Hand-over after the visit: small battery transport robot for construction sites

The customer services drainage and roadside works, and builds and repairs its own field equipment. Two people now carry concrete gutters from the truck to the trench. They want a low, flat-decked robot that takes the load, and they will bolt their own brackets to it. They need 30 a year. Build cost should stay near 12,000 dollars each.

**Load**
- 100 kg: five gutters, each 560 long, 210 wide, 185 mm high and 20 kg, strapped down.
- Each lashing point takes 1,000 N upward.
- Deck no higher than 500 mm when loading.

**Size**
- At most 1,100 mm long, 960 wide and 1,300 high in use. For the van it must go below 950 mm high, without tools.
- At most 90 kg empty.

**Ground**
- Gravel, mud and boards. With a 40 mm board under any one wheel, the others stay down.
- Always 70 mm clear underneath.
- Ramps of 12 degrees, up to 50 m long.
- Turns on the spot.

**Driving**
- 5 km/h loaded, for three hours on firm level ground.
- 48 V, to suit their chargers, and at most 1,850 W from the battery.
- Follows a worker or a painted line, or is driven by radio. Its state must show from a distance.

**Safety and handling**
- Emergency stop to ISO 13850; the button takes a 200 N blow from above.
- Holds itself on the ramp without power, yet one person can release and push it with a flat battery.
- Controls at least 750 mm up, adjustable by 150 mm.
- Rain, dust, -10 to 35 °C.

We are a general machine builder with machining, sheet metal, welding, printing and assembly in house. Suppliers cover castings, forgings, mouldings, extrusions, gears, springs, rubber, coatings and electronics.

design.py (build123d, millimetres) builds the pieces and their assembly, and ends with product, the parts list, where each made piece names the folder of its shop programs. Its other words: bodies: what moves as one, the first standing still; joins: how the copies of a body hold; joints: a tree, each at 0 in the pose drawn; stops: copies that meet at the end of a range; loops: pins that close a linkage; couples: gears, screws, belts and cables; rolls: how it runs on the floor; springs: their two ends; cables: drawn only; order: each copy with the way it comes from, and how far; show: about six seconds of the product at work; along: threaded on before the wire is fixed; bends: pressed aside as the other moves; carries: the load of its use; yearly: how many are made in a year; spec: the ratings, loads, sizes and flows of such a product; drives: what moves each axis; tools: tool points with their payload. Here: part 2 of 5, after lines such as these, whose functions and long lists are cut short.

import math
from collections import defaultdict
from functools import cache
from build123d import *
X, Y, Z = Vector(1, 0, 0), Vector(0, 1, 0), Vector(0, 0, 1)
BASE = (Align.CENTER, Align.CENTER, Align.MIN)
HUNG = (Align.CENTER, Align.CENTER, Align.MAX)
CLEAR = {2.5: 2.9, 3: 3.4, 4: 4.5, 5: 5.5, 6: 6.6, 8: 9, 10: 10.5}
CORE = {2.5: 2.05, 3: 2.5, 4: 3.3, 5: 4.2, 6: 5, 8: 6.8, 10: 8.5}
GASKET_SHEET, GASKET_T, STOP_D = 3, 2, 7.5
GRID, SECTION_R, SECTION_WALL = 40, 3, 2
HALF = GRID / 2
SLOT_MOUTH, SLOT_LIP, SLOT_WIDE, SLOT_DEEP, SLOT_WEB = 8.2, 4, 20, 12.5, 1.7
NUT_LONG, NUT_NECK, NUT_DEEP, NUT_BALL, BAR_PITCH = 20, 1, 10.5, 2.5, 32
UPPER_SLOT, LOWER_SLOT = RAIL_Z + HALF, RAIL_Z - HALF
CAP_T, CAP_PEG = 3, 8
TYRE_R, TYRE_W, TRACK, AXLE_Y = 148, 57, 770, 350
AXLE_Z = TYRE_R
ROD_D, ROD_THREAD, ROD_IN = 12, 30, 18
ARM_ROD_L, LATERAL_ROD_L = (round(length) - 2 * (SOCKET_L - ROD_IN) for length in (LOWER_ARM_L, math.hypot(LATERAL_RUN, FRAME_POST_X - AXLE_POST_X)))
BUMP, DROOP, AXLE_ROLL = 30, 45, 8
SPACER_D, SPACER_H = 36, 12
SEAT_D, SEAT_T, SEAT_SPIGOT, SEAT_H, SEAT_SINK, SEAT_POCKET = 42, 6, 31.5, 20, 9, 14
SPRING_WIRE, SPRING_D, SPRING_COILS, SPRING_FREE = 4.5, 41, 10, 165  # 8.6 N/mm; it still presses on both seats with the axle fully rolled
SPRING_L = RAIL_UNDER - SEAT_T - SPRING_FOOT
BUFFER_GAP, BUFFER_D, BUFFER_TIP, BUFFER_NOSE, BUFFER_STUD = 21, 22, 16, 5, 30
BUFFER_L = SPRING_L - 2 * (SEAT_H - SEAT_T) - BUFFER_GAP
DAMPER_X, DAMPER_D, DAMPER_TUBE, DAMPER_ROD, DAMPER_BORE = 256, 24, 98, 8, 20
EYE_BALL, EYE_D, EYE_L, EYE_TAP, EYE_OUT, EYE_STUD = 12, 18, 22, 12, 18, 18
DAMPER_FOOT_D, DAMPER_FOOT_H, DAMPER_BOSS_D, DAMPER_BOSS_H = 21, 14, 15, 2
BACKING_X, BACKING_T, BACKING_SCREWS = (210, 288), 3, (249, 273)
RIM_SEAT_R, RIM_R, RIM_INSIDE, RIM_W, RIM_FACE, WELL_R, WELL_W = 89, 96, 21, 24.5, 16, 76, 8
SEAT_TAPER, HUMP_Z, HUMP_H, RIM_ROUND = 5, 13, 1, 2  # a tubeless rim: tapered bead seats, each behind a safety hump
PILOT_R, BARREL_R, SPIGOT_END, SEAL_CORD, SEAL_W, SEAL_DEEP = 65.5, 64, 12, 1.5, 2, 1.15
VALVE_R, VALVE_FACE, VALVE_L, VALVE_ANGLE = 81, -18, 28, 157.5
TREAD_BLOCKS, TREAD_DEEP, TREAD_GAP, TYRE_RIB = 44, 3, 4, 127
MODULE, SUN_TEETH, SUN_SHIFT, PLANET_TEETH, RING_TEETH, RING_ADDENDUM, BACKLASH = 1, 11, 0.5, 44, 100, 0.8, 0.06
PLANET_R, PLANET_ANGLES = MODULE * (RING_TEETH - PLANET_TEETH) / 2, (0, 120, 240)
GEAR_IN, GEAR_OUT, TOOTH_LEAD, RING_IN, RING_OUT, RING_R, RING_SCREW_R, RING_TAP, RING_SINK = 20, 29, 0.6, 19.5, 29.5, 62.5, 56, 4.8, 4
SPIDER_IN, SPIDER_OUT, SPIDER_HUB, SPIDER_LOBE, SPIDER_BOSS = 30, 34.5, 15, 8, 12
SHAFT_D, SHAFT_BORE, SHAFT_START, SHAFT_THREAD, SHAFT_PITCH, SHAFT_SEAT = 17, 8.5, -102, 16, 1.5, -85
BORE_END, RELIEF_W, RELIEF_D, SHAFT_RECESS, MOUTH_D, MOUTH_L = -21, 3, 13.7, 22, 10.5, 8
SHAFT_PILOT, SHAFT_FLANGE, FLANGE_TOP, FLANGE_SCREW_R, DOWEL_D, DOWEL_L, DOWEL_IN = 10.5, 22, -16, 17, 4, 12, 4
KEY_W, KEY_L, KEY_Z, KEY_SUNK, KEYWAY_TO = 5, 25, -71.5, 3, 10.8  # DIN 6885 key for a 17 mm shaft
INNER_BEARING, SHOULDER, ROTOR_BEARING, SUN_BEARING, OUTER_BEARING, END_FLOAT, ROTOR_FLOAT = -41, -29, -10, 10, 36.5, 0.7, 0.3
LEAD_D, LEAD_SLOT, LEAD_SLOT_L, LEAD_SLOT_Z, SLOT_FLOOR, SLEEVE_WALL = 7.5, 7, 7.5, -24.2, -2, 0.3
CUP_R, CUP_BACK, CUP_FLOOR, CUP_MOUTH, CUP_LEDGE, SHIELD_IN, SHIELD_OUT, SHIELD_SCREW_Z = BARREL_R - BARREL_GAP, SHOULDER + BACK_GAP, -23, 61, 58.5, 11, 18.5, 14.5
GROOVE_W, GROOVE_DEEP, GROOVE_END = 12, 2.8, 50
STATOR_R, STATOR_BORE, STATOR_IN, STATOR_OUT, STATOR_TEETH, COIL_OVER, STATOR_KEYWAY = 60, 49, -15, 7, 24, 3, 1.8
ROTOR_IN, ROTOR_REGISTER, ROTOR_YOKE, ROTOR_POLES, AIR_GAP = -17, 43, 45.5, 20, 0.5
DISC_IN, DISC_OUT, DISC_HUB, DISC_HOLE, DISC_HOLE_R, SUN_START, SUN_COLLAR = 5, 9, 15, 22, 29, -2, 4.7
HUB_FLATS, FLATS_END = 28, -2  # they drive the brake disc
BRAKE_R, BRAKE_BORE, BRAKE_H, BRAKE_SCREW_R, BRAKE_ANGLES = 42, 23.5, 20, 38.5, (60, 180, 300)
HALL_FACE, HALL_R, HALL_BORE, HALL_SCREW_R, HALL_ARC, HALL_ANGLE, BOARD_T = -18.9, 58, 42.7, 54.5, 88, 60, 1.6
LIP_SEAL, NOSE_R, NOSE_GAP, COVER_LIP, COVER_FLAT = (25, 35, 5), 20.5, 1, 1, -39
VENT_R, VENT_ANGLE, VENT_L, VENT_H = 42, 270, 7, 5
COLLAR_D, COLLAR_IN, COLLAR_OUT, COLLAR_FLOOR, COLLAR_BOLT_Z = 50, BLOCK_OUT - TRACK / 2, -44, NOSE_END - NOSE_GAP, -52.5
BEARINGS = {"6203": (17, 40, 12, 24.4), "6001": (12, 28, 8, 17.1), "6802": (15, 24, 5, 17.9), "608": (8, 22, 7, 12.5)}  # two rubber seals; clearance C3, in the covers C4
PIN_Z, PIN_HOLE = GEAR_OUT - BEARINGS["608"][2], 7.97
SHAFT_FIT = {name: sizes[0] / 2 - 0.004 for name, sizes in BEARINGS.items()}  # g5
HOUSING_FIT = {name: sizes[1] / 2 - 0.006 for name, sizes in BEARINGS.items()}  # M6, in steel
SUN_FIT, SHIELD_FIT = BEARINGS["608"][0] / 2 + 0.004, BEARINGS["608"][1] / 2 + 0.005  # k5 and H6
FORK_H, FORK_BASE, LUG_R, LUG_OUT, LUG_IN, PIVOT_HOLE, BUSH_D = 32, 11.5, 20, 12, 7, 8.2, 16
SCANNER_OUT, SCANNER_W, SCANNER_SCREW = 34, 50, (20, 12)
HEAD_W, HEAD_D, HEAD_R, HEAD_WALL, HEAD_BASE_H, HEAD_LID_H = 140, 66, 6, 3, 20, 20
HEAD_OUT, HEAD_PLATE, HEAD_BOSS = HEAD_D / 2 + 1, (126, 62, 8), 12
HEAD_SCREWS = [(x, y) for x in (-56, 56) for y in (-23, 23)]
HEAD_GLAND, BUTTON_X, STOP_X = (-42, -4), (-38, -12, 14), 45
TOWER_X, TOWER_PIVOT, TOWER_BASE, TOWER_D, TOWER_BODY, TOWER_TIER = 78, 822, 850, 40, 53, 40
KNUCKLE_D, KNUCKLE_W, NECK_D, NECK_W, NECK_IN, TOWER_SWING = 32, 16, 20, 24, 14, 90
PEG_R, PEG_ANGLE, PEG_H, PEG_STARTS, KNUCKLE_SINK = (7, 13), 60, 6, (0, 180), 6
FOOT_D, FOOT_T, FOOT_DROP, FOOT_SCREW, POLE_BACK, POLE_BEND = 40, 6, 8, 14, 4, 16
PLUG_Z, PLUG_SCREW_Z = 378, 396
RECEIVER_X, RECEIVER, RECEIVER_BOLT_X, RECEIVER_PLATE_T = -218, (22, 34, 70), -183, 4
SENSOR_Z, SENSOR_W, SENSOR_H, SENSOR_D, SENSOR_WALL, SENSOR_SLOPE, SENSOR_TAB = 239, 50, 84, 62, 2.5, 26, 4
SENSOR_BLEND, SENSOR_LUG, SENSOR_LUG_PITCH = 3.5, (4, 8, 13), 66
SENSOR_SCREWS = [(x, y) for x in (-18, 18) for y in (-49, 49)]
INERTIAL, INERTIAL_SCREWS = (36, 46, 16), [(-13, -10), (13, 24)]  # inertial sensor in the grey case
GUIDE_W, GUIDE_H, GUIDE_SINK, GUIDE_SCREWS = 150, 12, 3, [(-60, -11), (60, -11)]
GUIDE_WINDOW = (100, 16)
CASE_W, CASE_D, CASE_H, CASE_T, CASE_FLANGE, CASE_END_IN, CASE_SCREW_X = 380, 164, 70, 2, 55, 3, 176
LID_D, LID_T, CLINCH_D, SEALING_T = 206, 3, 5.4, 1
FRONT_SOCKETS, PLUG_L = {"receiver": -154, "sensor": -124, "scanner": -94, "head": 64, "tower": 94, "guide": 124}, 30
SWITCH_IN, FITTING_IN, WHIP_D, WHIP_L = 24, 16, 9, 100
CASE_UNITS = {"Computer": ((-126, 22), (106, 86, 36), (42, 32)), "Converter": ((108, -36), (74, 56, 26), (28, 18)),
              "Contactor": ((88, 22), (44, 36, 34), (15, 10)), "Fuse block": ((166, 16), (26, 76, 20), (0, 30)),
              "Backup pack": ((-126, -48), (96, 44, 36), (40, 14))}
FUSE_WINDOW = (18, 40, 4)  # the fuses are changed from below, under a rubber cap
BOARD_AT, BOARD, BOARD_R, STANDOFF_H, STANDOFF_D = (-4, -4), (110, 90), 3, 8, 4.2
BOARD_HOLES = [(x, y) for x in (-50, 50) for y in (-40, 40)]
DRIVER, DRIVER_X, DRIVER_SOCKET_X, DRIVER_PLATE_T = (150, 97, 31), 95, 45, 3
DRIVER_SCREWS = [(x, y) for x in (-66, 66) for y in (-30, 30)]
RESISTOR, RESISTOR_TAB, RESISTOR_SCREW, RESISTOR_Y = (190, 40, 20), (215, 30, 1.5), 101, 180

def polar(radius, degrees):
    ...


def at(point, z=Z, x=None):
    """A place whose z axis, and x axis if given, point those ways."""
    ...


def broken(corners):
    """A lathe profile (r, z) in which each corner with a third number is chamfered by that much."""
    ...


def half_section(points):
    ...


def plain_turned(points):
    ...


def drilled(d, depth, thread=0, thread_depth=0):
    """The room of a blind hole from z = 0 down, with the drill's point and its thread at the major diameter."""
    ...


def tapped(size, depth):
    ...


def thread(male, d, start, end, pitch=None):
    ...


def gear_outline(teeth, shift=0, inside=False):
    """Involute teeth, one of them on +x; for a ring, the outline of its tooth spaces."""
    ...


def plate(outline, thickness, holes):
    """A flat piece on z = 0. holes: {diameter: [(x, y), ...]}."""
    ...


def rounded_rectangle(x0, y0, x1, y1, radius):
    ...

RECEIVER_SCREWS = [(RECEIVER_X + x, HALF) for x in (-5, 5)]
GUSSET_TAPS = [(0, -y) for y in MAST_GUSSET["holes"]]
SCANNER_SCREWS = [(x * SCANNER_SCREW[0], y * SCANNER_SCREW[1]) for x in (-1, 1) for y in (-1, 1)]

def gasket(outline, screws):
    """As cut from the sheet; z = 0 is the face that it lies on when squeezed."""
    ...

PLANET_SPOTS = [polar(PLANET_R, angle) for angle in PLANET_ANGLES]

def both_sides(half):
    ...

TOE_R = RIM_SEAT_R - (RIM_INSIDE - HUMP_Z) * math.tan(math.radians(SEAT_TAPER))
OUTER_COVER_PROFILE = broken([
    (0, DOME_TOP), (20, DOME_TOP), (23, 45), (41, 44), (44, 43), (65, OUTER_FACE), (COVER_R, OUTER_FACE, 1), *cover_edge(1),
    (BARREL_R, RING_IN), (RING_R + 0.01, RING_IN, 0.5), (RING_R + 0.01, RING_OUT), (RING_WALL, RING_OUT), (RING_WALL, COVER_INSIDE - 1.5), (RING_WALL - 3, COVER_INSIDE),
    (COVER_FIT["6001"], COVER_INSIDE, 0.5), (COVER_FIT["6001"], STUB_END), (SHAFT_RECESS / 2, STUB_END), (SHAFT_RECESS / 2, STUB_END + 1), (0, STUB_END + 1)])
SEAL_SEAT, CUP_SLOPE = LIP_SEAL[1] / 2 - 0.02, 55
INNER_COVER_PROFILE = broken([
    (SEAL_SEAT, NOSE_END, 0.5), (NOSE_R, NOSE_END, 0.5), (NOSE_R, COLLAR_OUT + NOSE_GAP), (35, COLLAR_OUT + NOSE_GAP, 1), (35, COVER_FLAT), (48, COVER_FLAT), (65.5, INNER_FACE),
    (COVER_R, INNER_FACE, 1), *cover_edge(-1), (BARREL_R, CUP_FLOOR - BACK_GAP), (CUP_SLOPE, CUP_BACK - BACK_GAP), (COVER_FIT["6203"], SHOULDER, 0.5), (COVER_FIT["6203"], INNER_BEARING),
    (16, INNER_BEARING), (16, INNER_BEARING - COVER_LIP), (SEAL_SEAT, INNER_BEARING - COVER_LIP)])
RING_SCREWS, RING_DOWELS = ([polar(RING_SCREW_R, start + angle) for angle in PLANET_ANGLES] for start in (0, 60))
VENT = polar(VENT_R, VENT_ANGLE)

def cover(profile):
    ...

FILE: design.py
@cache
def make_outer_cover():
    """Centres the ring gear and the outer bearing; three dowels take the ring's torque."""
    with BuildPart() as part:
        add(cover(OUTER_COVER_PROFILE))
        for spots, room in ((RING_SCREWS, tapped(3, RING_TAP)), (RING_DOWELS, drilled(DOWEL_D, DOWEL_IN + 1))):
            with Locations(*[at((x, y, RING_OUT), -Z) for x, y in spots]):
                add(room, mode=Mode.SUBTRACT)
    return part.part


@cache
def make_inner_cover():
    with BuildPart() as part:
        add(cover(INNER_COVER_PROFILE))
        with Locations(VENT):
            Hole(3)
    return part.part


ROTOR_SEAT_END = ROTOR_BEARING + BEARINGS["6802"][2]
SHAFT_END, SHAFT_SLIP = ROTOR_SEAT_END + 0.5, SHAFT_D / 2 - 0.015  # the radius where the carrier and the collar slide on
SHAFT_PROFILE = broken([
    (SHAFT_THREAD / 2, SHAFT_START, 1), (SHAFT_THREAD / 2, SHAFT_SEAT - RELIEF_W), (RELIEF_D / 2, SHAFT_SEAT - RELIEF_W), (RELIEF_D / 2, SHAFT_SEAT),
    (SHAFT_SLIP, SHAFT_SEAT, 0.5), (SHAFT_SLIP, INNER_BEARING - 1), (SHAFT_FIT["6203"], INNER_BEARING), (SHAFT_FIT["6203"], SHOULDER),
    (SHAFT_PILOT - 0.01, SHOULDER, 0.3), (SHAFT_PILOT - 0.01, CUP_FLOOR), (SHAFT_FLANGE, CUP_FLOOR, 0.3), (SHAFT_FLANGE, FLANGE_TOP, 0.5),
    (8.8, FLANGE_TOP), (8.8, ROTOR_BEARING), (SHAFT_FIT["6802"], ROTOR_BEARING), (SHAFT_FIT["6802"], SHAFT_END, 0.5), (0, SHAFT_END),
    (0, BORE_END + 0.18 * SHAFT_BORE), (SHAFT_BORE / 2, BORE_END), (SHAFT_BORE / 2, SHAFT_START + MOUTH_L), (MOUTH_D / 2, SHAFT_START + MOUTH_L), (MOUTH_D / 2, SHAFT_START, 0.5)])
FLANGE_SCREWS, FLANGE_DOWELS = ([polar(FLANGE_SCREW_R, angle) for angle in angles] for angles in ((45, 135, 225, 315), (90, 180, 270)))


@cache
def make_wheel_shaft():
    """Stands still, with the stator carrier dowelled to its flange. The motor's lead comes in through its bore and leaves by a slot at +x."""
    with BuildPart() as part:
        revolve(half_section(SHAFT_PROFILE), Axis.Z)
        with BuildSketch(Plane((SHAFT_D / 2 - KEY_SUNK, 0, KEY_Z), x_dir=Z, z_dir=X)):
            SlotOverall(KEY_L, KEY_W)
        extrude(amount=KEY_W, mode=Mode.SUBTRACT)
        with BuildSketch(Plane((SLOT_FLOOR, 0, LEAD_SLOT_Z), x_dir=Z, z_dir=X)):
            SlotOverall(LEAD_SLOT_L, LEAD_SLOT)
        extrude(amount=2 * SHAFT_FLANGE, mode=Mode.SUBTRACT)
        for spots, d in ((FLANGE_SCREWS, 5), (FLANGE_DOWELS, DOWEL_D)):
            with Locations(*spots):
                Hole(d / 2)
    return part.part


COLLAR_PROFILE = broken([(SHAFT_D / 2 + 0.05, COLLAR_IN, 0.5), (COLLAR_D / 2, COLLAR_IN, 1), (COLLAR_D / 2, COLLAR_OUT, 2.5), (NOSE_R + NOSE_GAP, COLLAR_OUT, 0.3),
                         (NOSE_R + NOSE_GAP, COLLAR_FLOOR), (SHAFT_D / 2 + 0.05, COLLAR_FLOOR)])
SLEEVE_R, SLEEVE_BORE, SLEEVE_GROOVE = LIP_SEAL[0] / 2, SHAFT_D / 2 + 0.02, SHAFT_D / 2 + SEAL_DEEP
SEAL_SLEEVE_PROFILE = broken([(SLEEVE_GROOVE, COLLAR_FLOOR, 0.2), (SLEEVE_R, COLLAR_FLOOR, 0.3), (SLEEVE_R, INNER_BEARING, 0.8), (SLEEVE_BORE, INNER_BEARING, 0.4),
                              (SLEEVE_BORE, COLLAR_FLOOR + SEAL_W), (SLEEVE_GROOVE, COLLAR_FLOOR + SEAL_W)])


@cache
def make_seal_sleeve():
    """The lip seal's ground track, clamped between collar and main bearing; an O-ring seals it to the shaft."""
    return plain_turned(SEAL_SLEEVE_PROFILE)


@cache
def make_collar():
    """Spaces the wheel off its carrier; a radial bolt holds it on the shaft while the wheel is off."""
    with BuildPart() as part:
        revolve(half_section(COLLAR_PROFILE), Axis.Z)
        with Locations(at((0, 0, COLLAR_BOLT_Z), X)):
            Cylinder(3, COLLAR_D, align=BASE, mode=Mode.SUBTRACT)
    return part.part


def radial(radius, degrees, z):
    """A place on a cylinder about z, facing outward."""
    return at((*polar(radius, degrees), z), Vector(polar(1, degrees)))


def sink_d(size):
    """The countersink for an ISO 10642 head."""
    return 2.24 * size


# The stack is bonded in with a heat-conducting epoxy, cured at 130 C, so the cup presses on the bond at every working temperature; a set screw in its keyway clocks it
STATOR_FIT = STATOR_R + 0.03
STATOR_CARRIER_PROFILE = broken([
    (SHAFT_PILOT, CUP_BACK), (CUP_SLOPE, CUP_BACK), (CUP_R, CUP_FLOOR), (CUP_R, SHIELD_OUT, 0.4), (CUP_MOUTH, SHIELD_OUT, 0.4), (CUP_MOUTH, SHIELD_IN),
    (STATOR_FIT, SHIELD_IN, 0.3), (STATOR_FIT, STATOR_IN), (CUP_LEDGE, STATOR_IN), (CUP_LEDGE, CUP_FLOOR, 1.5), (SHAFT_PILOT, CUP_FLOOR, 0.5)])
BRAKE_SCREWS = [polar(BRAKE_SCREW_R, angle) for angle in BRAKE_ANGLES]
SHIELD_ANGLES, SHIELD_TAP, SHIELD_SUNK = range(30, 360, 60), 7.5, 0.1
STATOR_SCREW = radial(CUP_R, 180, (STATOR_IN + STATOR_OUT) / 2)


@cache
def make_stator_carrier():
    """The cup round motor and brake; the lead's cores pass under the brake in a groove."""
    with BuildPart() as part:
        revolve(half_section(STATOR_CARRIER_PROFILE), Axis.Z)
        with BuildSketch(Plane.XY.offset(CUP_FLOOR)):
            SlotCenterPoint((GROOVE_END / 2, 0), (GROOVE_END, 0), GROOVE_W)
        extrude(amount=-GROOVE_DEEP, mode=Mode.SUBTRACT)
        with Locations(*[at((x, y, CUP_BACK), -Z) for x, y in FLANGE_SCREWS]):
            CounterSinkHole(CLEAR[5] / 2, sink_d(5) / 2, counter_sink_angle=90)
        for spots, d in ((BRAKE_SCREWS, 3), (FLANGE_DOWELS, DOWEL_D)):
            with Locations(*spots):
                Hole(d / 2)
        with Locations(*[radial(CUP_R, angle, SHIELD_SCREW_Z) for angle in SHIELD_ANGLES]):
            CounterSinkHole(CLEAR[3] / 2, sink_d(3) / 2 + SHIELD_SUNK, 5, 90)
        with Locations(STATOR_SCREW):
            Hole(2, 5)
    return part.part


SHIELD_LIP = SUN_BEARING + BEARINGS["608"][2] + ROTOR_FLOAT
END_SHIELD_PROFILE = broken([(SHIELD_FIT, SHIELD_IN, 0.5), (CUP_MOUTH - 0.025, SHIELD_IN, 0.3), (CUP_MOUTH - 0.025, SHIELD_OUT, 0.3), (9.5, SHIELD_OUT), (9.5, SHIELD_LIP), (SHIELD_FIT, SHIELD_LIP)])
SHIELD_POCKET, SHIELD_POCKET_DEEP = 38, 5.5
SHIELD_POCKETS = [polar(35, 60 + angle) for angle in PLANET_ANGLES]


@cache
def make_end_shield():
    """Shuts the cup, with a sealed bearing round the sun's shank, and carries the planet pins."""
    with BuildPart() as part:
        revolve(half_section(END_SHIELD_PROFILE), Axis.Z)
        with Locations(*PLANET_SPOTS):
            Hole(PIN_HOLE / 2)
        with Locations(*[at((x, y, SHIELD_IN), -Z) for x, y in SHIELD_POCKETS]):
            Hole(SHIELD_POCKET / 2, SHIELD_POCKET_DEEP)
        with Locations(*[radial(CUP_MOUTH, angle, SHIELD_SCREW_Z) for angle in SHIELD_ANGLES]):
            add(tapped(3, SHIELD_TAP), mode=Mode.SUBTRACT)
    return part.part


DISC_BORE, SUN_BORE, REGISTER_FIT, REGISTER_END = HOUSING_FIT["6802"], SUN_FIT - 0.014, ROTOR_REGISTER + 0.03, DISC_IN + 2.5
ROTOR_DISC_PROFILE = broken([
    (DISC_BORE, ROTOR_BEARING, 0.4), (DISC_HUB, ROTOR_BEARING, 1.8), (DISC_HUB, DISC_IN), (REGISTER_FIT, DISC_IN, 0.3), (REGISTER_FIT, REGISTER_END),
    (ROTOR_YOKE, REGISTER_END), (ROTOR_YOKE, DISC_OUT, 0.3), (6, DISC_OUT), (6, SUN_BEARING), (SUN_BORE, SUN_BEARING, 0.4),
    (SUN_BORE, SHAFT_END + 1), (9.5, SHAFT_END + 1), (9.5, ROTOR_SEAT_END), (DISC_BORE, ROTOR_SEAT_END)])
DISC_HOLES = [polar(DISC_HOLE_R, 60 * k) for k in range(6)]


@cache
def make_rotor_disc():
    """The hub's chamfer runs into its flats, and leads them into the brake disc."""
    with BuildPart() as part:
        revolve(half_section(ROTOR_DISC_PROFILE), Axis.Z)
        with Locations(*DISC_HOLES):
            Hole(DISC_HOLE / 2)
        with Locations((0, 0, FLATS_END)), GridLocations(1, HUB_FLATS + 4, 1, 2):
            Box(2 * DISC_HUB, 4, FLATS_END - ROTOR_BEARING, align=HUNG, mode=Mode.SUBTRACT)
    return part.part


# The sun's tips are cut back so that they keep a land; the teeth's ends are chamfered, to find each other
SUN_TIP, PLANET_TIP, RING_TIP = MODULE * (SUN_TEETH / 2 + 0.9 + SUN_SHIFT), MODULE * (PLANET_TEETH / 2 + 1), MODULE * (RING_TEETH / 2 - RING_ADDENDUM)
PLANET_FIT, PIN_FIT, SUN_SHOULDER = HOUSING_FIT["608"], SHAFT_FIT["608"], SUN_BEARING + BEARINGS["608"][2]
SUN_PROFILE = broken([(0, SUN_START), (SUN_FIT, SUN_START, 0.5), (SUN_FIT, SUN_SHOULDER), (SUN_COLLAR, SUN_SHOULDER), (SUN_COLLAR, RING_IN),
                      (SUN_TIP, RING_IN), (SUN_TIP, GEAR_OUT, TOOTH_LEAD), (0, GEAR_OUT)])
PLANET_PROFILE = broken([(9.5, GEAR_IN), (PLANET_TIP, GEAR_IN, TOOTH_LEAD), (PLANET_TIP, GEAR_OUT, TOOTH_LEAD), (PLANET_FIT, GEAR_OUT, 0.4), (PLANET_FIT, PIN_Z), (9.5, PIN_Z)])
PIN_PROFILE = broken([(0, SHIELD_IN), (PIN_FIT, SHIELD_IN, 0.5), (PIN_FIT, SHIELD_OUT), (SPIDER_BOSS / 2, SHIELD_OUT), (SPIDER_BOSS / 2, PIN_Z, 0.3), (PIN_FIT, PIN_Z), (PIN_FIT, SPIDER_OUT, 0.5), (0, SPIDER_OUT)])


def toothed(profile, teeth, start, shift=0):
    with BuildPart() as part:
        revolve(half_section(profile), Axis.Z)
        with BuildSketch(Plane.XY.offset(start)):
            Circle(MODULE * teeth)
            add(gear_outline(teeth, shift), mode=Mode.SUBTRACT)
        extrude(amount=GEAR_OUT - start, mode=Mode.SUBTRACT)
    return part.part


@cache
def make_sun_gear():
    return toothed(SUN_PROFILE, SUN_TEETH, RING_IN, SUN_SHIFT)


@cache
def make_planet_gear():
    return toothed(PLANET_PROFILE, PLANET_TEETH, GEAR_IN)


@cache
def make_planet_pin():
    return plain_turned(PIN_PROFILE)


def sleeve_profile(bore, d, length):
    return broken([(bore / 2, 0), (d / 2, 0, 0.5), (d / 2, length, 0.5), (bore / 2, length)])


def rod_profile(length):
    """A link's rod along z, M10 at each end."""
    end = length / 2
    return broken(both_sides([(0, end), (5, end, 1), (5, end - ROD_THREAD + RELIEF_W), (3.9, end - ROD_THREAD + RELIEF_W), (3.9, end - ROD_THREAD), (ROD_D / 2, end - ROD_THREAD, 0.5)]))


SEAT_PROFILE = broken([(CLEAR[8] / 2, 0), (SEAT_D / 2, 0, 0.5), (SEAT_D / 2, SEAT_T, 0.3), (SEAT_SPIGOT / 2, SEAT_T), (SEAT_SPIGOT / 2, SEAT_H, 1.5), (SEAT_POCKET / 2, SEAT_H), (SEAT_POCKET / 2, SEAT_H - SEAT_SINK), (CLEAR[8] / 2, SEAT_H - SEAT_SINK)])
SPACER_PROFILE = sleeve_profile(CLEAR[8], SPACER_D, SPACER_H)
DAMPER_FOOT_PROFILE = sleeve_profile(8.2, DAMPER_FOOT_D, DAMPER_FOOT_H)
BUSH_L = 2 * LUG_IN - 0.04
BUSH_PROFILE = sleeve_profile(8.2, BUSH_D, BUSH_L)


@cache
def make_spring_seat():
    return plain_turned(SEAT_PROFILE)


@cache
def make_seat_spacer():
    return plain_turned(SPACER_PROFILE)


@cache
def make_damper_foot():
    return plain_turned(DAMPER_FOOT_PROFILE)


@cache
def make_pivot_bush():
    """Keeps the inner lugs apart, so that the lever squeezes the lugs together"""
    return plain_turned(BUSH_PROFILE)


@cache
def make_arm_rod():
    return plain_turned(rod_profile(ARM_ROD_L))


@cache
def make_lateral_rod():
    return plain_turned(rod_profile(LATERAL_ROD_L))


@cache
def make_spring():
    with BuildPart() as part:
        Cylinder(SPRING_D / 2, SPRING_L, align=BASE)
        Hole(SPRING_D / 2 - SPRING_WIRE)
    return part.part


# ---------------------------------------------------------------- printed pieces, their gaskets, and boards

def head_wall():
    """The head's wall in plan, with a boss in each corner."""
    with BuildSketch() as sketch:
        RectangleRounded(HEAD_W, HEAD_D, HEAD_R)
        RectangleRounded(HEAD_W - 2 * HEAD_WALL, HEAD_D - 2 * HEAD_WALL, HEAD_R - HEAD_WALL, mode=Mode.SUBTRACT)
        for x, y in HEAD_SCREWS:
            with Locations((x, y + math.copysign(1.5, y))):
                SlotOverall(HEAD_BOSS + 3, HEAD_BOSS, rotation=90)
    return sketch.sketch


def head_shell(height):
    with BuildPart() as part:
        with BuildSketch():
            RectangleRounded(HEAD_W, HEAD_D, HEAD_R)
        extrude(amount=HEAD_WALL)
        fillet(part.edges().group_by(Axis.Z)[0], 1.5)
        extrude(Pos(0, 0, HEAD_WALL) * head_wall(), height - HEAD_WALL, dir=Z)
    return part.part


@cache
def make_head_base():
    with BuildPart() as part:
        add(head_shell(HEAD_BASE_H))
        with Locations(*[(x, y, HEAD_BASE_H) for x, y in HEAD_SCREWS]):
            Cylinder(STOP_D / 2, GASKET_T, align=BASE)
            Hole(CLEAR[4] / 2)
        with Locations(HEAD_GLAND):
            Hole(6.2)
        with Locations(*[(x, y + HEAD_OUT) for x, y in GUSSET_TAPS]):
            Cylinder(CLEAR[8] / 2, 1, align=BASE, mode=Mode.SUBTRACT)  # room for the screws' tips
    return part.part


@cache
def make_head_lid():
    """Lies on its top face; the buttons are 12 mm and the stop button 16 mm panel sizes."""
    with BuildPart() as part:
        add(head_shell(HEAD_LID_H))
        with Locations(*[(x, y, HEAD_LID_H) for x, y in HEAD_SCREWS]):
            Hole(2.5, 9)
        with Locations(*[(x, 0) for x in BUTTON_X]):
            Hole(6.2)
        with Locations((STOP_X, 0)):
            Hole(8.2)
    return part.part


@cache
def make_head_gasket():
    return gasket(head_wall(), HEAD_SCREWS)


def sensor_flange():
    with BuildSketch() as sketch:
        RectangleRounded(SENSOR_W + 4, SENSOR_H + 4, 8)
        RectangleRounded(SENSOR_W - 2, 2 * SENSOR_SCREWS[-1][1] + 12, 5)
        RectangleRounded(SENSOR_W - 2 * SENSOR_WALL, SENSOR_H - 2 * SENSOR_WALL, 5, mode=Mode.SUBTRACT)
    return sketch.sketch


SENSOR_GLAND = at((0, (SENSOR_SLOPE - SENSOR_H) / 2, SENSOR_D - SENSOR_SLOPE / 2), Z - Y, X)


@cache
def make_sensor_case():
    """A hood that the upright closes; its gland sits in the slope at the bottom and points down."""
    with BuildPart() as part:
        for inset, mode in ((0, Mode.ADD), (SENSOR_WALL, Mode.SUBTRACT)):
            with BuildPart(mode=mode) as hood:
                with BuildSketch():
                    RectangleRounded(SENSOR_W - 2 * inset, SENSOR_H - 2 * inset, 5 + SENSOR_WALL - inset)
                extrude(amount=SENSOR_D - inset)
                split(bisect_by=Plane(SENSOR_GLAND).offset(-inset), keep=Keep.BOTTOM)
                fillet(hood.faces().sort_by(Axis.Z)[-1].edges(), SENSOR_BLEND - inset)
        extrude(sensor_flange(), SENSOR_TAB, dir=Z)
        with BuildSketch(Plane.XY.offset(SENSOR_TAB)):
            RectangleRounded(SENSOR_W + 4, SENSOR_H + 4, 8)
            RectangleRounded(SENSOR_W - 2, SENSOR_H - 2, 6.5, mode=Mode.SUBTRACT)
        extrude(amount=4)
        with GridLocations(SENSOR_W + 2, SENSOR_LUG_PITCH, 2, 2):
            Box(*SENSOR_LUG, align=BASE)
        with Locations(*SENSOR_SCREWS):
            Cylinder(STOP_D / 2, GASKET_T, align=HUNG)
            Hole(CLEAR[4] / 2, SENSOR_TAB)
        with Locations(SENSOR_GLAND):
            Hole(6.2, 2 * SENSOR_WALL)
    return part.part


@cache
def make_sensor_gasket():
    return gasket(sensor_flange(), SENSOR_SCREWS)


def peg_sector(start, end, play=0):
    with BuildSketch() as sketch:
        Circle(PEG_R[1] + play)
        Circle(PEG_R[0] - play, mode=Mode.SUBTRACT)
        Polygon((0, 0), *(polar(2 * KNUCKLE_D, start + (end - start) * k / 2) for k in range(3)), align=None, mode=Mode.INTERSECT)
    return sketch.sketch


FOOT_REACH = TOWER_X - HALF


@cache
def make_tower_foot():
    """A flange on the mast's left face with the knuckle's front half; the hinge is the z axis, and y is up."""
    with BuildPart() as part:
        Cylinder(KNUCKLE_D / 2, KNUCKLE_W, align=BASE)
        fillet(part.edges().group_by(Axis.Z)[-1], 3)
        with BuildSketch():
            Polygon((-FOOT_REACH, -FOOT_DROP - 8), (0, -12), (0, 10), (-FOOT_REACH, -FOOT_DROP + 8), align=None)
        extrude(amount=KNUCKLE_W - 3.5)
        with Locations(at((-FOOT_REACH, -FOOT_DROP, -POLE_BACK), X)):
            Cylinder(FOOT_D / 2, FOOT_T, align=BASE)
            Cone(9.5, 8, FOOT_REACH - KNUCKLE_D / 2 - 1, align=BASE)
        with Locations(*[at((FOOT_T - FOOT_REACH, -FOOT_DROP + y, -POLE_BACK), X) for y in (-FOOT_SCREW, FOOT_SCREW)]):
            Hole(CLEAR[4] / 2, FOOT_T)
        with Locations((0, 0, KNUCKLE_W)):
            CounterBoreHole(CLEAR[6] / 2 - 0.1, 5.5, KNUCKLE_SINK)
        for start in PEG_STARTS:  # the grooves' ends stop the tower
            extrude(peg_sector(start - TOWER_SWING, start + PEG_ANGLE, 0.5), PEG_H + 0.5, dir=Z, mode=Mode.SUBTRACT)
    return part.part


NECK_TOP = TOWER_BASE - TOWER_PIVOT + NECK_IN
KNUCKLE_NUT, POLE_EXIT = -KNUCKLE_W + 8, 10


@cache
def make_tower_knuckle():
    """The knuckle's rear half, with the pole that the tower stands on."""
    with BuildPart() as part:
        Cylinder(KNUCKLE_D / 2, KNUCKLE_W, align=HUNG)
        fillet(part.edges().group_by(Axis.Z)[0], 3)
        with Locations(at((0, 0, -POLE_BACK), Y)):
            Cylinder(NECK_D / 2 - 0.15, NECK_TOP, align=BASE)
        chamfer(part.edges().group_by(Axis.Y)[-1], 0.8)
        with BuildSketch(Plane.XZ), Locations((0, -KNUCKLE_W / 2)):
            RectangleRounded(NECK_W, KNUCKLE_W, 3)
        extrude(amount=NECK_IN + 0.5 - NECK_TOP)
        Cylinder(KNUCKLE_D / 2 + 1, KNUCKLE_W, align=BASE, mode=Mode.SUBTRACT)
        for start in PEG_STARTS:
            extrude(peg_sector(start, start + PEG_ANGLE), PEG_H, dir=Z)
        Hole(CLEAR[6] / 2 - 0.1)
        with BuildSketch(Plane.XY.offset(KNUCKLE_NUT)):
            RegularPolygon(5.25, 6, major_radius=False)
        extrude(amount=-KNUCKLE_W, mode=Mode.SUBTRACT)
        with BuildLine(Plane.YZ) as cable_way:
            FilletPolyline((NECK_TOP, -POLE_BACK), (POLE_EXIT, -POLE_BACK), (POLE_EXIT, -2 * KNUCKLE_W), radius=POLE_BEND)
        with BuildSketch(Plane.XZ.offset(-NECK_TOP)), Locations((0, -POLE_BACK)):
            Circle(3)
        sweep(path=cable_way.line, mode=Mode.SUBTRACT)
    return part.part


HALL_SCREWS = [polar(HALL_SCREW_R, side * 2.5 * 360 / STATOR_TEETH) for side in (-1, 1)]


@cache
def make_hall_board():
    """An arc on two posts of the stator, which set its sensors to the slots."""
    with BuildSketch() as sketch:
        Circle(HALL_R)
        Circle(HALL_BORE, mode=Mode.SUBTRACT)
        Polygon((0, 0), *(polar(2 * HALL_R, HALL_ARC * k / 2) for k in (-1, 0, 1)), align=None, mode=Mode.INTERSECT)
        fillet(sketch.vertices(), 1)
    return plate(sketch.sketch, BOARD_T, {2.7: HALL_SCREWS})


@cache
def make_control_board():
    w, d = BOARD[0] / 2, BOARD[1] / 2
    return plate(rounded_rectangle(-w, -d, w, d, BOARD_R), BOARD_T, {3.2: BOARD_HOLES})

# ---------------------------------------------------------------- bought pieces

# Head diameter, head height and key size by thread
SOCKET_HEADS = {3: (5.5, 3, 2.5), 4: (7, 4, 3), 5: (8.5, 5, 4), 6: (10, 6, 5), 8: (13, 8, 6), 10: (16, 10, 8)}
BUTTON_HEADS = {4: (7.6, 2.2, 2.5), 8: (14, 4.4, 5)}
NUTS = {"ISO7040 M6": (6, 10, 5.2), "ISO4035 M6x0.75": (6, 10, 3), "ISO4035 M10": (10, 16, 5), "ISO4035 M12x1": (12, 18, 6),
        "ISO4035 M12x1.5": (12, 18, 6), "ISO4035 M16x1": (16, 24, 8), "ISO4035 M16x1.5": (16, 24, 8)}
GLANDS = {12: (15, 22, 6.9), 16: (19, 25, 10.4)}  # across flats, height, bore


def hexagon(across_flats, z0, z1):
    with BuildPart() as part:
        with BuildSketch(Plane.XY.offset(z0)):
            RegularPolygon(across_flats / 2, 6, major_radius=False)
        extrude(amount=z1 - z0)
    return part.part


@cache
def make_screw(standard):
    """The origin is under the head; a countersunk or set screw has it on top."""
    kind, size = standard.split(" M")
    d, length = (float(n) for n in size.split("x"))
    r, lead = d / 2, min(0.6, 0.12 * d)
    shank, key = [(0, -length), (r - lead, -length), (r, lead - length)], 0
    if kind == "ISO4762":
        across, top, key = SOCKET_HEADS[d]
        head = [(r, 0), (across / 2, 0), (across / 2, 0.9 * top), (across / 2 - 0.1 * top, top)]
    elif kind == "ISO7380":
        across, top, key = BUTTON_HEADS[d]
        head = [(r, 0), (across / 2, 0), (across / 2, 0.15 * top), (0.42 * across, 0.55 * top), (0.22 * across, top)]
    elif kind == "ISO10642":
        head, top, key = [(r, -0.62 * d), (1.12 * d, 0)], 0, 0.625 * d
    elif kind == "ISO7045":
        head, top = [(r, 0), (d, 0), (d, 0.36 * d), (0.58 * d, 0.84 * d)], 0.84 * d
    else:
        head, top, key = [(r, 0)], 0, r * (kind == "ISO4026")
    with BuildPart() as part:
        revolve(half_section([*shank, *head, (0, top)]), Axis.Z)
        if key:
            add(hexagon(key, top - 0.4 * d, top), mode=Mode.SUBTRACT)
        if kind == "ISO4017":
            add(hexagon(10, 0, 4))
    return part.part


@cache
def make_nut(standard):
    d, across, high = NUTS[standard]
    with BuildPart() as part:
        add(hexagon(across, 0, high))
        if standard.startswith("ISO7040"):
            Cylinder(0.47 * across, high + 0.3 * d, align=BASE)
        Hole(d / 2)
    return part.part


@cache
def make_ring(bore, outside, high):
    """A washer, a spacer, a grommet or a bearing's ring, on z = 0."""
    with BuildPart() as part:
        Cylinder(outside / 2, high, align=BASE)
        Hole(bore / 2)
    return part.part


def make_inner_ring(name):
    bore, _, width, between = BEARINGS[name]
    return make_ring(bore, between, width)


def make_outer_ring(name):
    _, outside, width, between = BEARINGS[name]
    return make_ring(between + 0.2, outside, width)


@cache
def make_insert():
    with BuildPart() as part:
        Cylinder(2.5, 6, align=HUNG)
        Hole(2)
    return part.part


@cache
def make_clinch_nut():
    return plain_turned([(2, -0.9), (CLINCH_D / 2, -0.9), (CLINCH_D / 2, 0), (3.95, 0), (3.95, 2), (2, 2)])


STANDOFF_TAP = 4.5


@cache
def make_standoff():
    """Blind, so that the floor stays tight."""
    with BuildPart() as part:
        Cylinder(STANDOFF_D / 2 + 0.02, STANDOFF_H, align=BASE)
        with Locations((0, 0, STANDOFF_H)):
            Hole(1.5, STANDOFF_TAP)
    return part.part


@cache
def make_gland(size):
    across, high, bore = GLANDS[size]
    r = 0.555 * across
    with BuildPart() as part:
        revolve(half_section([(0, -8), (size / 2, -8), (size / 2, 0), (0.4 * across, 0), (0.4 * across, 5.5), (r, 5.5), (r, high - 6), (0.4 * across, high), (0, high)]), Axis.Z)
        add(hexagon(across, 0, 3.5))
        Hole(bore / 2)
    return part.part


@cache
def make_panel_socket():
    """A keyed M12 socket with its cable's plug screwed in, drawn as one"""
    with BuildPart() as part:
        revolve(half_section(broken([(0, -8), (6, -8), (6, 8), (7.5, 8, 0.5), (7.5, 18, 0.5), (6, 18), (4.5, PLUG_L), (0, PLUG_L)])), Axis.Z)
        add(hexagon(17, 0, 3.5))
        Hole(2.7)
    return part.part


@cache
def make_service_socket():
    """A network socket under its screw cap."""
    with BuildPart() as part:
        revolve(half_section(broken([(0, -FITTING_IN), (4.5, -FITTING_IN), (4.5, -8), (6, -8), (6, 5), (7.5, 5, 0.5), (7.5, 16, 1), (0, 16)])), Axis.Z)
        add(hexagon(17, 0, 3.5))
    return part.part


@cache
def make_release_switch():
    """With its key out."""
    with BuildPart() as part:
        revolve(half_section(broken([(0, -SWITCH_IN), (5.5, -SWITCH_IN), (5.5, -12), (8, -12), (8, 0), (10, 0), (10, 4, 1.5), (0, 4)])), Axis.Z)
        with Locations((0, 0, 4)):
            Box(2, 7, 10, align=HUNG, mode=Mode.SUBTRACT)
    return part.part


@cache
def make_antenna():
    """A bulkhead jack, and the whip that hangs from its elbow along y."""
    with BuildPart() as part:
        revolve(half_section(broken([(0, -FITTING_IN), (2, -FITTING_IN), (2, -7), (3, -7), (3, 0), (WHIP_D / 2 + 0.5, 0), (WHIP_D / 2 + 0.5, 30, 2), (0, 30)])), Axis.Z)
        add(hexagon(11, 0, 3))
        with Locations(at((0, 0, 22), Y)):
            Cone(WHIP_D / 2, WHIP_D / 3, WHIP_L, align=BASE)
    return part.part


@cache
def make_slot_nut(size=8, holes=(0,)):
    """A series 8 slot nut or bar along x; z = 0 is the member's face. A sprung ball on the slot's floor keeps it where it is set."""
    half = [(3.9, -NUT_NECK), (3.9, -SLOT_LIP), (7, -SLOT_LIP), (7, -7.5), (4.5, -NUT_DEEP)]
    with BuildPart() as part:
        with BuildSketch(Plane.YZ):
            Polygon(*half, *[(-u, v) for u, v in half[::-1]], align=None)
        extrude(amount=holes[-1] + NUT_LONG / 2, both=True)
        with Locations((holes[-1] + NUT_LONG / 2 - NUT_BALL - 0.5, 0, NUT_BALL - SLOT_DEEP)):
            Sphere(NUT_BALL)
        with Locations(*[(x, 0) for x in holes]):
            Hole(size / 2)
    return part.part


@cache
def make_cap(cells, thickness):
    """An end cap with a peg for each core."""
    with BuildPart() as part:
        with BuildSketch():
            RectangleRounded(GRID, GRID * cells, SECTION_R)
        extrude(amount=thickness)
        with GridLocations(1, GRID, 1, cells):
            Cylinder(CORE[8] / 2 + 0.045, CAP_PEG, align=HUNG)
    return part.part


BEAD_R = TOE_R - 1.3  # the bead is stretched over its seat


@cache
def make_tyre():
    """A pneumatic tyre with five rows of tread blocks, and a rib round each side."""
    crown = [(TYRE_R, 0), (147.3, 8), (144.8, 16.5), (139, 24), (131, 27.3), (118, TYRE_W / 2), (104, 26), (RIM_R + 0.5, RIM_INSIDE)]
    lining = [(139, 0), (137, 11), (130, 19.5), (118, 21.5), (106, 19), (RIM_R, HUMP_Z)]
    across = lambda half: [(r, -z) for r, z in half[:0:-1]] + half
    rows = [(-27.5, -17.5, 0), (-17.5, -6, 0.5), (-6, 6, 0), (6, 17.5, 0.5), (17.5, 27.5, 0)]
    with BuildSketch(Plane.XZ) as carcass:
        with BuildLine():
            Spline(*across(crown))
            Spline(*across(lining))
            for side in (-1, 1):
                Polyline(*[(r, side * z) for r, z in (crown[-1], (RIM_SEAT_R + 1, RIM_INSIDE), (BEAD_R + 0.5, RIM_INSIDE - 2.5), (BEAD_R, HUMP_Z), lining[-1])])
        make_face()
        with Locations(*[(TYRE_R - drop, side * z) for z, drop in ((6, 0.4), (17.5, 3.8)) for side in (-1, 1)]):
            Rectangle(2 * TREAD_DEEP, 2.4, mode=Mode.SUBTRACT)
        with Locations(*[(TYRE_RIB, side * (TYRE_W / 2 - 1)) for side in (-1, 1)]):
            Rectangle(2, 2.4)
    floor = lambda z: TYRE_R - TREAD_DEEP - (abs(z) / 27.5) ** 3 * 15
    grooves = []
    for z0, z1, shift in rows:
        with BuildPart() as groove:
            with BuildSketch(Plane.XZ):
                Polygon((floor(z0) + 0.5, z0), (TYRE_R + 1, z0), (TYRE_R + 1, z1), (floor(z1) + 0.5, z1), align=None)
            extrude(amount=TREAD_GAP / 2, both=True)
        grooves += [Rot(0, 0, 360 * (k + shift) / TREAD_BLOCKS) * groove.part for k in range(TREAD_BLOCKS)]
    with BuildPart() as part:
        revolve(carcass.sketch, Axis.Z)
        add(grooves, mode=Mode.SUBTRACT)
    return part.part


@cache
def make_valve():
    with BuildPart() as part:
        revolve(half_section([(1, -8), (3, -8), (3, 0), (3.7, 0), (3.7, 5), (3.2, 6), (3.2, VALVE_L - 10), (4.4, VALVE_L - 10), (4.4, VALVE_L - 1), (3.4, VALVE_L), (0, VALVE_L), (0, 12), (1, 12)]), Axis.Z)
    return part.part


@cache
def make_o_ring(bore):
    with BuildPart() as part:
        Torus((bore + SEAL_CORD) / 2, SEAL_CORD / 2)
    return part.part


@cache
def make_lip_seal():
    """Its back, with the dust lip, lies on z = 0."""
    r, outside, high = LIP_SEAL[0] / 2, LIP_SEAL[1] / 2, LIP_SEAL[2]
    return plain_turned(broken([(r + 1, 0), (outside, 0), (outside, high, 0.4), (outside - 1.5, high), (outside - 1.5, 1.5), (r + 2, 1.5), (r + 2, high - 0.5), (r + 0.8, high - 0.5),
                                (r - 0.2, high - 1.5), (r + 0.8, 2), (r, 1.2)]))


@cache
def make_vent():
    with BuildPart() as part:
        revolve(half_section(broken([(1.2, -VENT_L), (3, -VENT_L, 0.5), (3, 0), (4.5, 0), (4.5, VENT_H, 0.8), (0, VENT_H), (0, VENT_H - 1.5), (1.2, VENT_H - 1.5)])), Axis.Z)
        add(hexagon(10, 0, VENT_H - 2))
    return part.part


@cache
def make_key():
    with BuildPart() as part:
        with BuildSketch():
            SlotOverall(KEY_L, KEY_W)
        extrude(amount=KEY_W)
    return part.part


@cache
def make_lead_sleeve():
    """Lines the shaft's slot."""
    with BuildPart() as part:
        with BuildSketch(Plane((SHAFT_BORE / 2, 0, LEAD_SLOT_Z), x_dir=Z, z_dir=X)):
            SlotOverall(LEAD_SLOT_L + 0.04, LEAD_SLOT + 0.04)
            SlotOverall(LEAD_SLOT_L - 2 * SLEEVE_WALL, LEAD_SLOT - 2 * SLEEVE_WALL, mode=Mode.SUBTRACT)
        extrude(amount=SHAFT_PILOT - SHAFT_BORE / 2 - 1)
    return part.part


@cache
def make_dowel():
    r = DOWEL_D / 2 + 0.02  # as driven; it is 4.2 to 4.4 across when free
    return plain_turned(broken([(r / 2, 0), (r, 0, 0.4), (r, DOWEL_L, 0.4), (r / 2, DOWEL_L)]))


@cache
def make_ring_gear():
    """A stock internal gear, supplied with its holes."""
    with BuildPart() as part:
        revolve(half_section(broken([(RING_TIP - 0.4, RING_IN, TOOTH_LEAD + 0.4), (RING_R, RING_IN, 0.3), (RING_R, RING_OUT, 0.5), (RING_TIP - 0.4, RING_OUT)])), Axis.Z)
        extrude(Rot(0, 0, 180 / RING_TEETH) * gear_outline(RING_TEETH, inside=True), RING_OUT, dir=Z, mode=Mode.SUBTRACT)
        with Locations(*[at((x, y, RING_IN), -Z) for x, y in RING_SCREWS]):
            CounterBoreHole(CLEAR[3] / 2, 3.25, RING_SINK)
        with Locations(*RING_DOWELS):
            Hole(DOWEL_D / 2)
    return part.part


@cache
def make_stator():
    with BuildPart() as part:
        with BuildSketch(Plane.XY.offset(STATOR_IN)):
            Circle(STATOR_BORE + 1)
            Circle(STATOR_BORE, mode=Mode.SUBTRACT)
            with PolarLocations(STATOR_BORE, STATOR_TEETH, 180 / STATOR_TEETH):
                Rectangle(4, 2.5, mode=Mode.SUBTRACT)
            with PolarLocations((STATOR_R + STATOR_BORE) / 2, STATOR_TEETH):
                Rectangle(STATOR_R - STATOR_BORE - 1, 5.5)
            with BuildSketch():
                Circle(STATOR_R)
                Circle(STATOR_R - 3, mode=Mode.SUBTRACT)
            with Locations((-STATOR_R, 0)):
                Rectangle(2 * STATOR_KEYWAY, 4.05, mode=Mode.SUBTRACT)
        extrude(amount=STATOR_OUT - STATOR_IN)
    return part.part


HALL_POSTS, HALL_TAP = [Vector(spot).rotate(Axis.Z, HALL_ANGLE) + Z * HALL_FACE for spot in HALL_SCREWS], 4.5


@cache
def make_winding():
    """The coils on their former, which has two posts for the Hall board."""
    with BuildPart() as part:
        with BuildSketch(Plane.XY.offset(STATOR_IN - COIL_OVER)):
            Circle(STATOR_R - 3.2)
            Circle(STATOR_BORE + 1.2, mode=Mode.SUBTRACT)
        extrude(amount=STATOR_OUT - STATOR_IN + 2 * COIL_OVER)
        add(make_stator(), mode=Mode.SUBTRACT)
        with Locations(*HALL_POSTS):
            Cylinder(2.2, 1, align=BASE)
            Cylinder(1.25, HALL_TAP, align=BASE, mode=Mode.SUBTRACT)
    return part.part


@cache
def make_rotor_ring():
    with BuildPart() as part:
        with Locations((0, 0, ROTOR_IN)):
            Cylinder(ROTOR_YOKE, REGISTER_END - ROTOR_IN, align=BASE)
            Hole(ROTOR_REGISTER)
        with BuildSketch(Plane.XY.offset(ROTOR_IN)):
            with PolarLocations(ROTOR_YOKE + 1, ROTOR_POLES):
                Rectangle(6, 12.5)
            Circle(STATOR_BORE - AIR_GAP, mode=Mode.INTERSECT)
        extrude(amount=STATOR_OUT - ROTOR_IN)
    return part.part


BRAKE_TOP = CUP_FLOOR + BRAKE_H
BRAKE_DISC, BRAKE_DISC_R = (BRAKE_TOP - 4.6, BRAKE_TOP - 2), 34.5


@cache
def make_brake():
    """Coil, springs and armature under the disc, the pressure plate over it."""
    under, over, wall = BRAKE_DISC[0] - 0.15, BRAKE_DISC[1] + 0.15, BRAKE_DISC_R + 0.5
    with BuildPart() as part:
        revolve(half_section([(BRAKE_BORE, CUP_FLOOR), (BRAKE_R, CUP_FLOOR), (BRAKE_R, BRAKE_TOP), (BRAKE_BORE, BRAKE_TOP), (BRAKE_BORE, over), (wall, over), (wall, under), (BRAKE_BORE, under)]), Axis.Z)
        with Locations(*BRAKE_SCREWS):
            Hole(CLEAR[3] / 2)
    return part.part


@cache
def make_brake_disc():
    with BuildPart() as part:
        with BuildSketch(Plane.XY.offset(BRAKE_DISC[0])):
            Circle(BRAKE_DISC_R)
            with BuildSketch(mode=Mode.SUBTRACT):
                Circle(DISC_HUB + 0.05)
                Rectangle(4 * DISC_HUB, HUB_FLATS + 0.1, mode=Mode.INTERSECT)
        extrude(amount=BRAKE_DISC[1] - BRAKE_DISC[0])
    return part.part


@cache
def make_socket(ball, d, length, size, tap, shank=(1, 0, 0)):
    """A ball joint's housing, open to -z: the ball at the origin, and the tapped shank along x or, in an axial joint, along z."""
    with BuildPart() as part:
        revolve(half_section(broken([(0, -ball / 4), (d / 2, -ball / 4, 0.5), (d / 2, 0.7 * ball, 0.2 * ball), (0, 0.7 * ball)])), Axis.Z)
        with Locations(at(Vector(shank) * length, shank)):
            Cylinder(0.8 * size, length - d / 2 + 2, align=HUNG)
            Hole(size / 2, tap)
        Sphere(ball / 2 + 0.03, mode=Mode.SUBTRACT)
    return part.part


@cache
def make_ball_stud(ball, neck, height, size, length):
    """The ball at the origin, then its neck and boot, a hexagon, and the thread down -z."""
    collar = 5 - height
    with BuildPart() as part:
        Sphere(ball / 2)
        revolve(half_section([(0, 0), (neck / 2, 0), (neck / 2, -0.55 * ball), (0.45 * ball, collar), (size / 2, collar), (size / 2, 0.6 - height - length), (size / 2 - 0.6, -height - length), (0, -height - length)]), Axis.Z)
        add(hexagon(size + 5, -height, collar))
    return part.part


DAMPER_BOTTOM = EYE_L + DAMPER_FOOT_H
PISTON_Z, PISTON_H = DAMPER_BOTTOM + 4 + BUMP, 8
DAMPER_L = math.hypot(LOWER_SLOT - AXLE_Z, BACKING_T)


@cache
def make_damper_tube():
    """z = 0 is the lower ball."""
    r, top, low, high, stud = DAMPER_D / 2, DAMPER_BOTTOM + DAMPER_TUBE, PISTON_Z - BUMP, PISTON_Z + PISTON_H + DROOP, EYE_L - EYE_TAP + 1
    return plain_turned(broken([(0, stud), (4, stud), (4, DAMPER_BOTTOM), (r, DAMPER_BOTTOM, 1), (r, top, 1.5), (DAMPER_BOSS_D / 2, top), (DAMPER_BOSS_D / 2, top + DAMPER_BOSS_H, 0.5),
                                (DAMPER_ROD / 2 + 0.03, top + DAMPER_BOSS_H), (DAMPER_ROD / 2 + 0.03, high), (DAMPER_BORE / 2 + 0.03, high), (DAMPER_BORE / 2 + 0.03, low), (0, low)]))


DAMPER_ROD_END = DAMPER_L - EYE_L + EYE_TAP - 1


@cache
def make_damper_rod():
    return plain_turned([(0, PISTON_Z), (DAMPER_BORE / 2, PISTON_Z), (DAMPER_BORE / 2, PISTON_Z + PISTON_H), (DAMPER_ROD / 2, PISTON_Z + PISTON_H), (DAMPER_ROD / 2, DAMPER_ROD_END), (0, DAMPER_ROD_END)])


@cache
def make_bump_stop():
    """Its stud also holds the upper spring seat."""
    corners = [(0, -BUFFER_STUD), (4, -BUFFER_STUD), (4, 0), (BUFFER_D / 2, 0), (BUFFER_TIP / 2, BUFFER_L), (0, BUFFER_L)]
    with BuildPart() as part:
        add(plain_turned(corners))
        fillet(part.edges().group_by(Axis.Z)[-1], BUFFER_NOSE)
    return part.part


@cache
def make_clamp_lever():
    with BuildPart() as part:
        revolve(half_section(broken([(0, -GRID), (4, -GRID), (4, 0), (8, 0), (9.5, 24, 2), (0, 24)])), Axis.Z)
        with BuildSketch(Plane.XZ):
            Polygon((0, 12), (60, 29), (60, 36), (0, 22), align=None)
        extrude(amount=4, both=True)
        fillet(part.edges().group_by(Axis.X)[-1], 2.5)
    return part.part


def tier_z(k):
    return TOWER_BODY + k * TOWER_TIER


TOWER_SCREW_Z = NECK_IN / 2


@cache
def make_tower_body():
    """The base with its pole socket, and the lamp core with a white rim over each lens."""
    r = TOWER_D / 2
    rims = [p for k in range(3) for p in ((r, tier_z(k)), (r - 2, tier_z(k)), (r - 2, tier_z(k + 1) - 3), (r, tier_z(k + 1) - 3))]
    with BuildPart() as part:
        revolve(half_section(broken([(NECK_D / 2, 0), (r, 0, 2), *rims, (r, tier_z(3) + 3, 1.5), (0, tier_z(3) + 3), (0, NECK_IN), (NECK_D / 2, NECK_IN)])), Axis.Z)
        with Locations(at((0, 0, TOWER_SCREW_Z), Y)):
            Cylinder(2, r, align=BASE, mode=Mode.SUBTRACT)
    return part.part


def make_lens():
    return make_ring(TOWER_D - 4, TOWER_D, TOWER_TIER - 3)


@cache
def make_stop_button():
    return plain_turned(broken([(0, -28), (7.5, -28), (7.5, -14), (8, -14), (8, 0), (11, 0), (11, 4), (7, 4), (7, 8), (13, 8, 1), (13, 25, 2), (0, 26)]))


@cache
def make_push_button():
    return plain_turned(broken([(0, -20), (5.5, -20), (5.5, -12), (6, -12), (6, 0), (11, 0), (11, 6, 1), (8, 6), (8, 9, 0.5), (0, 9)]))


def tap_from_below(spots, size, depth):
    """The rooms of a unit's tapped fixing holes."""
    return [Pos(x, y) * Cylinder(size / 2, depth, align=BASE, mode=Mode.PRIVATE) for x, y in spots]


def taps_from_below(spots, size, depth):
    return [thread(False, size, (x, y, 0), (x, y, depth)) for x, y in spots]


@cache
def make_scanner():
    with BuildPart() as part:
        with BuildSketch():
            RectangleRounded(SCANNER_W, SCANNER_W - 4, 10)
        extrude(amount=21)
        revolve(half_section(broken([(0, 21), (21.5, 21), (21, 35, 1), (18.5, 35), (18, 49, 3), (0, 49)])), Axis.Z)
        add(tap_from_below(SCANNER_SCREWS, 3, 8), mode=Mode.SUBTRACT)
    return part.part


@cache
def make_scanner_plug():
    """An in-line connector with a fixing lug; z = 0 is the mast's face."""
    with BuildPart() as part:
        with Locations(at((-6, 0, 10), X)):
            Cylinder(9.5, 34)
            Cylinder(7, 52)
        with Locations((0, 9, 0)):
            Box(16, 30, 3, align=BASE)
        with Locations((0, PLUG_SCREW_Z - PLUG_Z)):
            Hole(CLEAR[4] / 2)
    return part.part


def boxed_unit(size, screws, screw, fins=0):
    """A cased unit on z = 0, with tapped holes underneath and cooling fins on top."""
    w, d, h = size
    with BuildPart() as part:
        with BuildSketch():
            RectangleRounded(w, d, 3)
        extrude(amount=h)
        if fins:
            with Locations((0, 0, h)), GridLocations((w - 16) / fins, 1, fins, 1):
                Box((w - 16) / fins - 2.5, d, 12, mode=Mode.SUBTRACT)
        add(tap_from_below(screws, screw, 8), mode=Mode.SUBTRACT)
    return part.part


def own_screws(name):
    dx, dy = CASE_UNITS[name][2]
    return [(-dx, -dy), (dx, dy)]


# Sockets and terminals of the units: x, y, z of the middle, and size
SOCKETS = {"Computer": [((57, 16 * k, 12), (8, 14, 12)) for k in range(-2, 3)], "Converter": [((x, 32, 10), (22, 8, 12)) for x in (-18, 18)],
           "Contactor": [((x, 0, 38), (9, 9, 8)) for x in (-12, 12)] + [((-25, 0, 12), (6, 12, 8))], "Fuse block": [((0, y, 24), (9, 9, 8)) for y in (-28, -10, 10, 28)],
           "Backup pack": [((52, 0, 12), (8, 18, 12))],
           "Motor driver": [((k * DRIVER_SOCKET_X, -52.5, 14), (44, 8, 14)) for k in (-1, 1)] + [((k * DRIVER_SOCKET_X, 52.5, 14), (24, 8, 14)) for k in (-1, 0, 1)]
           + [((0, -52.5, 14), (20, 8, 14))]}


def with_sockets(unit, name):
    with BuildPart() as part:
        add(unit)
        for middle, size in SOCKETS[name]:
            with Locations(middle):
                Box(*size)
    return part.part


@cache
def make_case_unit(name):
    return with_sockets(boxed_unit(CASE_UNITS[name][1], own_screws(name), 4, {"Computer": 10, "Converter": 7}.get(name, 0)), name)


@cache
def make_fuse_block():
    """Its two blade fuses stand in a well underneath."""
    wide, long, radius = FUSE_WINDOW
    with BuildPart() as part:
        add(make_case_unit("Fuse block"))
        with BuildSketch():
            RectangleRounded(wide, long, radius)
            with GridLocations(1, long / 2, 1, 2):
                Rectangle(4, 11, mode=Mode.SUBTRACT)
        extrude(amount=6, mode=Mode.SUBTRACT)
    return part.part


@cache
def make_fuse_cap():
    """z = 0 is the case's underside."""
    wide, long, radius = FUSE_WINDOW
    with BuildPart() as part:
        for over, high in ((0.7, CASE_T), (3, -2.5)):
            with BuildSketch():
                RectangleRounded(wide + 2 * over, long + 2 * over, radius + over)
            extrude(amount=high)
        Box(3, long / 2, 10, align=HUNG)
    return part.part


@cache
def make_motor_driver():
    return with_sockets(boxed_unit(DRIVER, DRIVER_SCREWS, 4, 14), "Motor driver")


@cache
def make_braking_resistor():
    """A ribbed aluminium case along x, with a fixing tab at each end."""
    long, wide, high = RESISTOR
    with BuildPart() as part:
        Box(long, wide, high, align=BASE)
        with Locations((0, 0, high)), GridLocations(1, 6, 1, 6):
            Box(long, 3, 3, mode=Mode.SUBTRACT)
        Box(*RESISTOR_TAB, align=BASE)
        with GridLocations(2 * RESISTOR_SCREW, 1, 2, 1):
            Hole(CLEAR[4] / 2)
    return part.part


RECEIVER_TAPS = [(x - RECEIVER_X, 0) for x, _ in RECEIVER_SCREWS]
INERTIAL_Y = sum(y for _, y in INERTIAL_SCREWS) / 2
INERTIAL_TAPS = [(x, y - INERTIAL_Y) for x, y in INERTIAL_SCREWS]


@cache
def make_receiver():
    return boxed_unit(RECEIVER, RECEIVER_TAPS, 3)


@cache
def make_inertial_sensor():
    return boxed_unit(INERTIAL, INERTIAL_TAPS, 3)


@cache
def make_guide_sensor():
    """Hangs under the link plate, with a lip in front of it, and looks at the floor through a sunk window."""
    with BuildPart() as part:
        with BuildSketch(Plane.YZ):
            Polygon((-30, -GUIDE_H), (6, -GUIDE_H), (6, 0), (-HALF - 0.5, 0), (-HALF - 0.5, 7), (-24, 7), (-30, -2), align=None)
        extrude(amount=GUIDE_W / 2, both=True)
        with Locations(*[at((x, y, -GUIDE_H), -Z) for x, y in GUIDE_SCREWS]):
            CounterBoreHole(CLEAR[4] / 2, 4, GUIDE_SINK)
        with BuildSketch(Plane.XY.offset(-GUIDE_H)), Locations((0, GUIDE_SCREWS[0][1])):
            SlotOverall(*GUIDE_WINDOW)
        extrude(amount=1.5, mode=Mode.SUBTRACT)
    return part.part
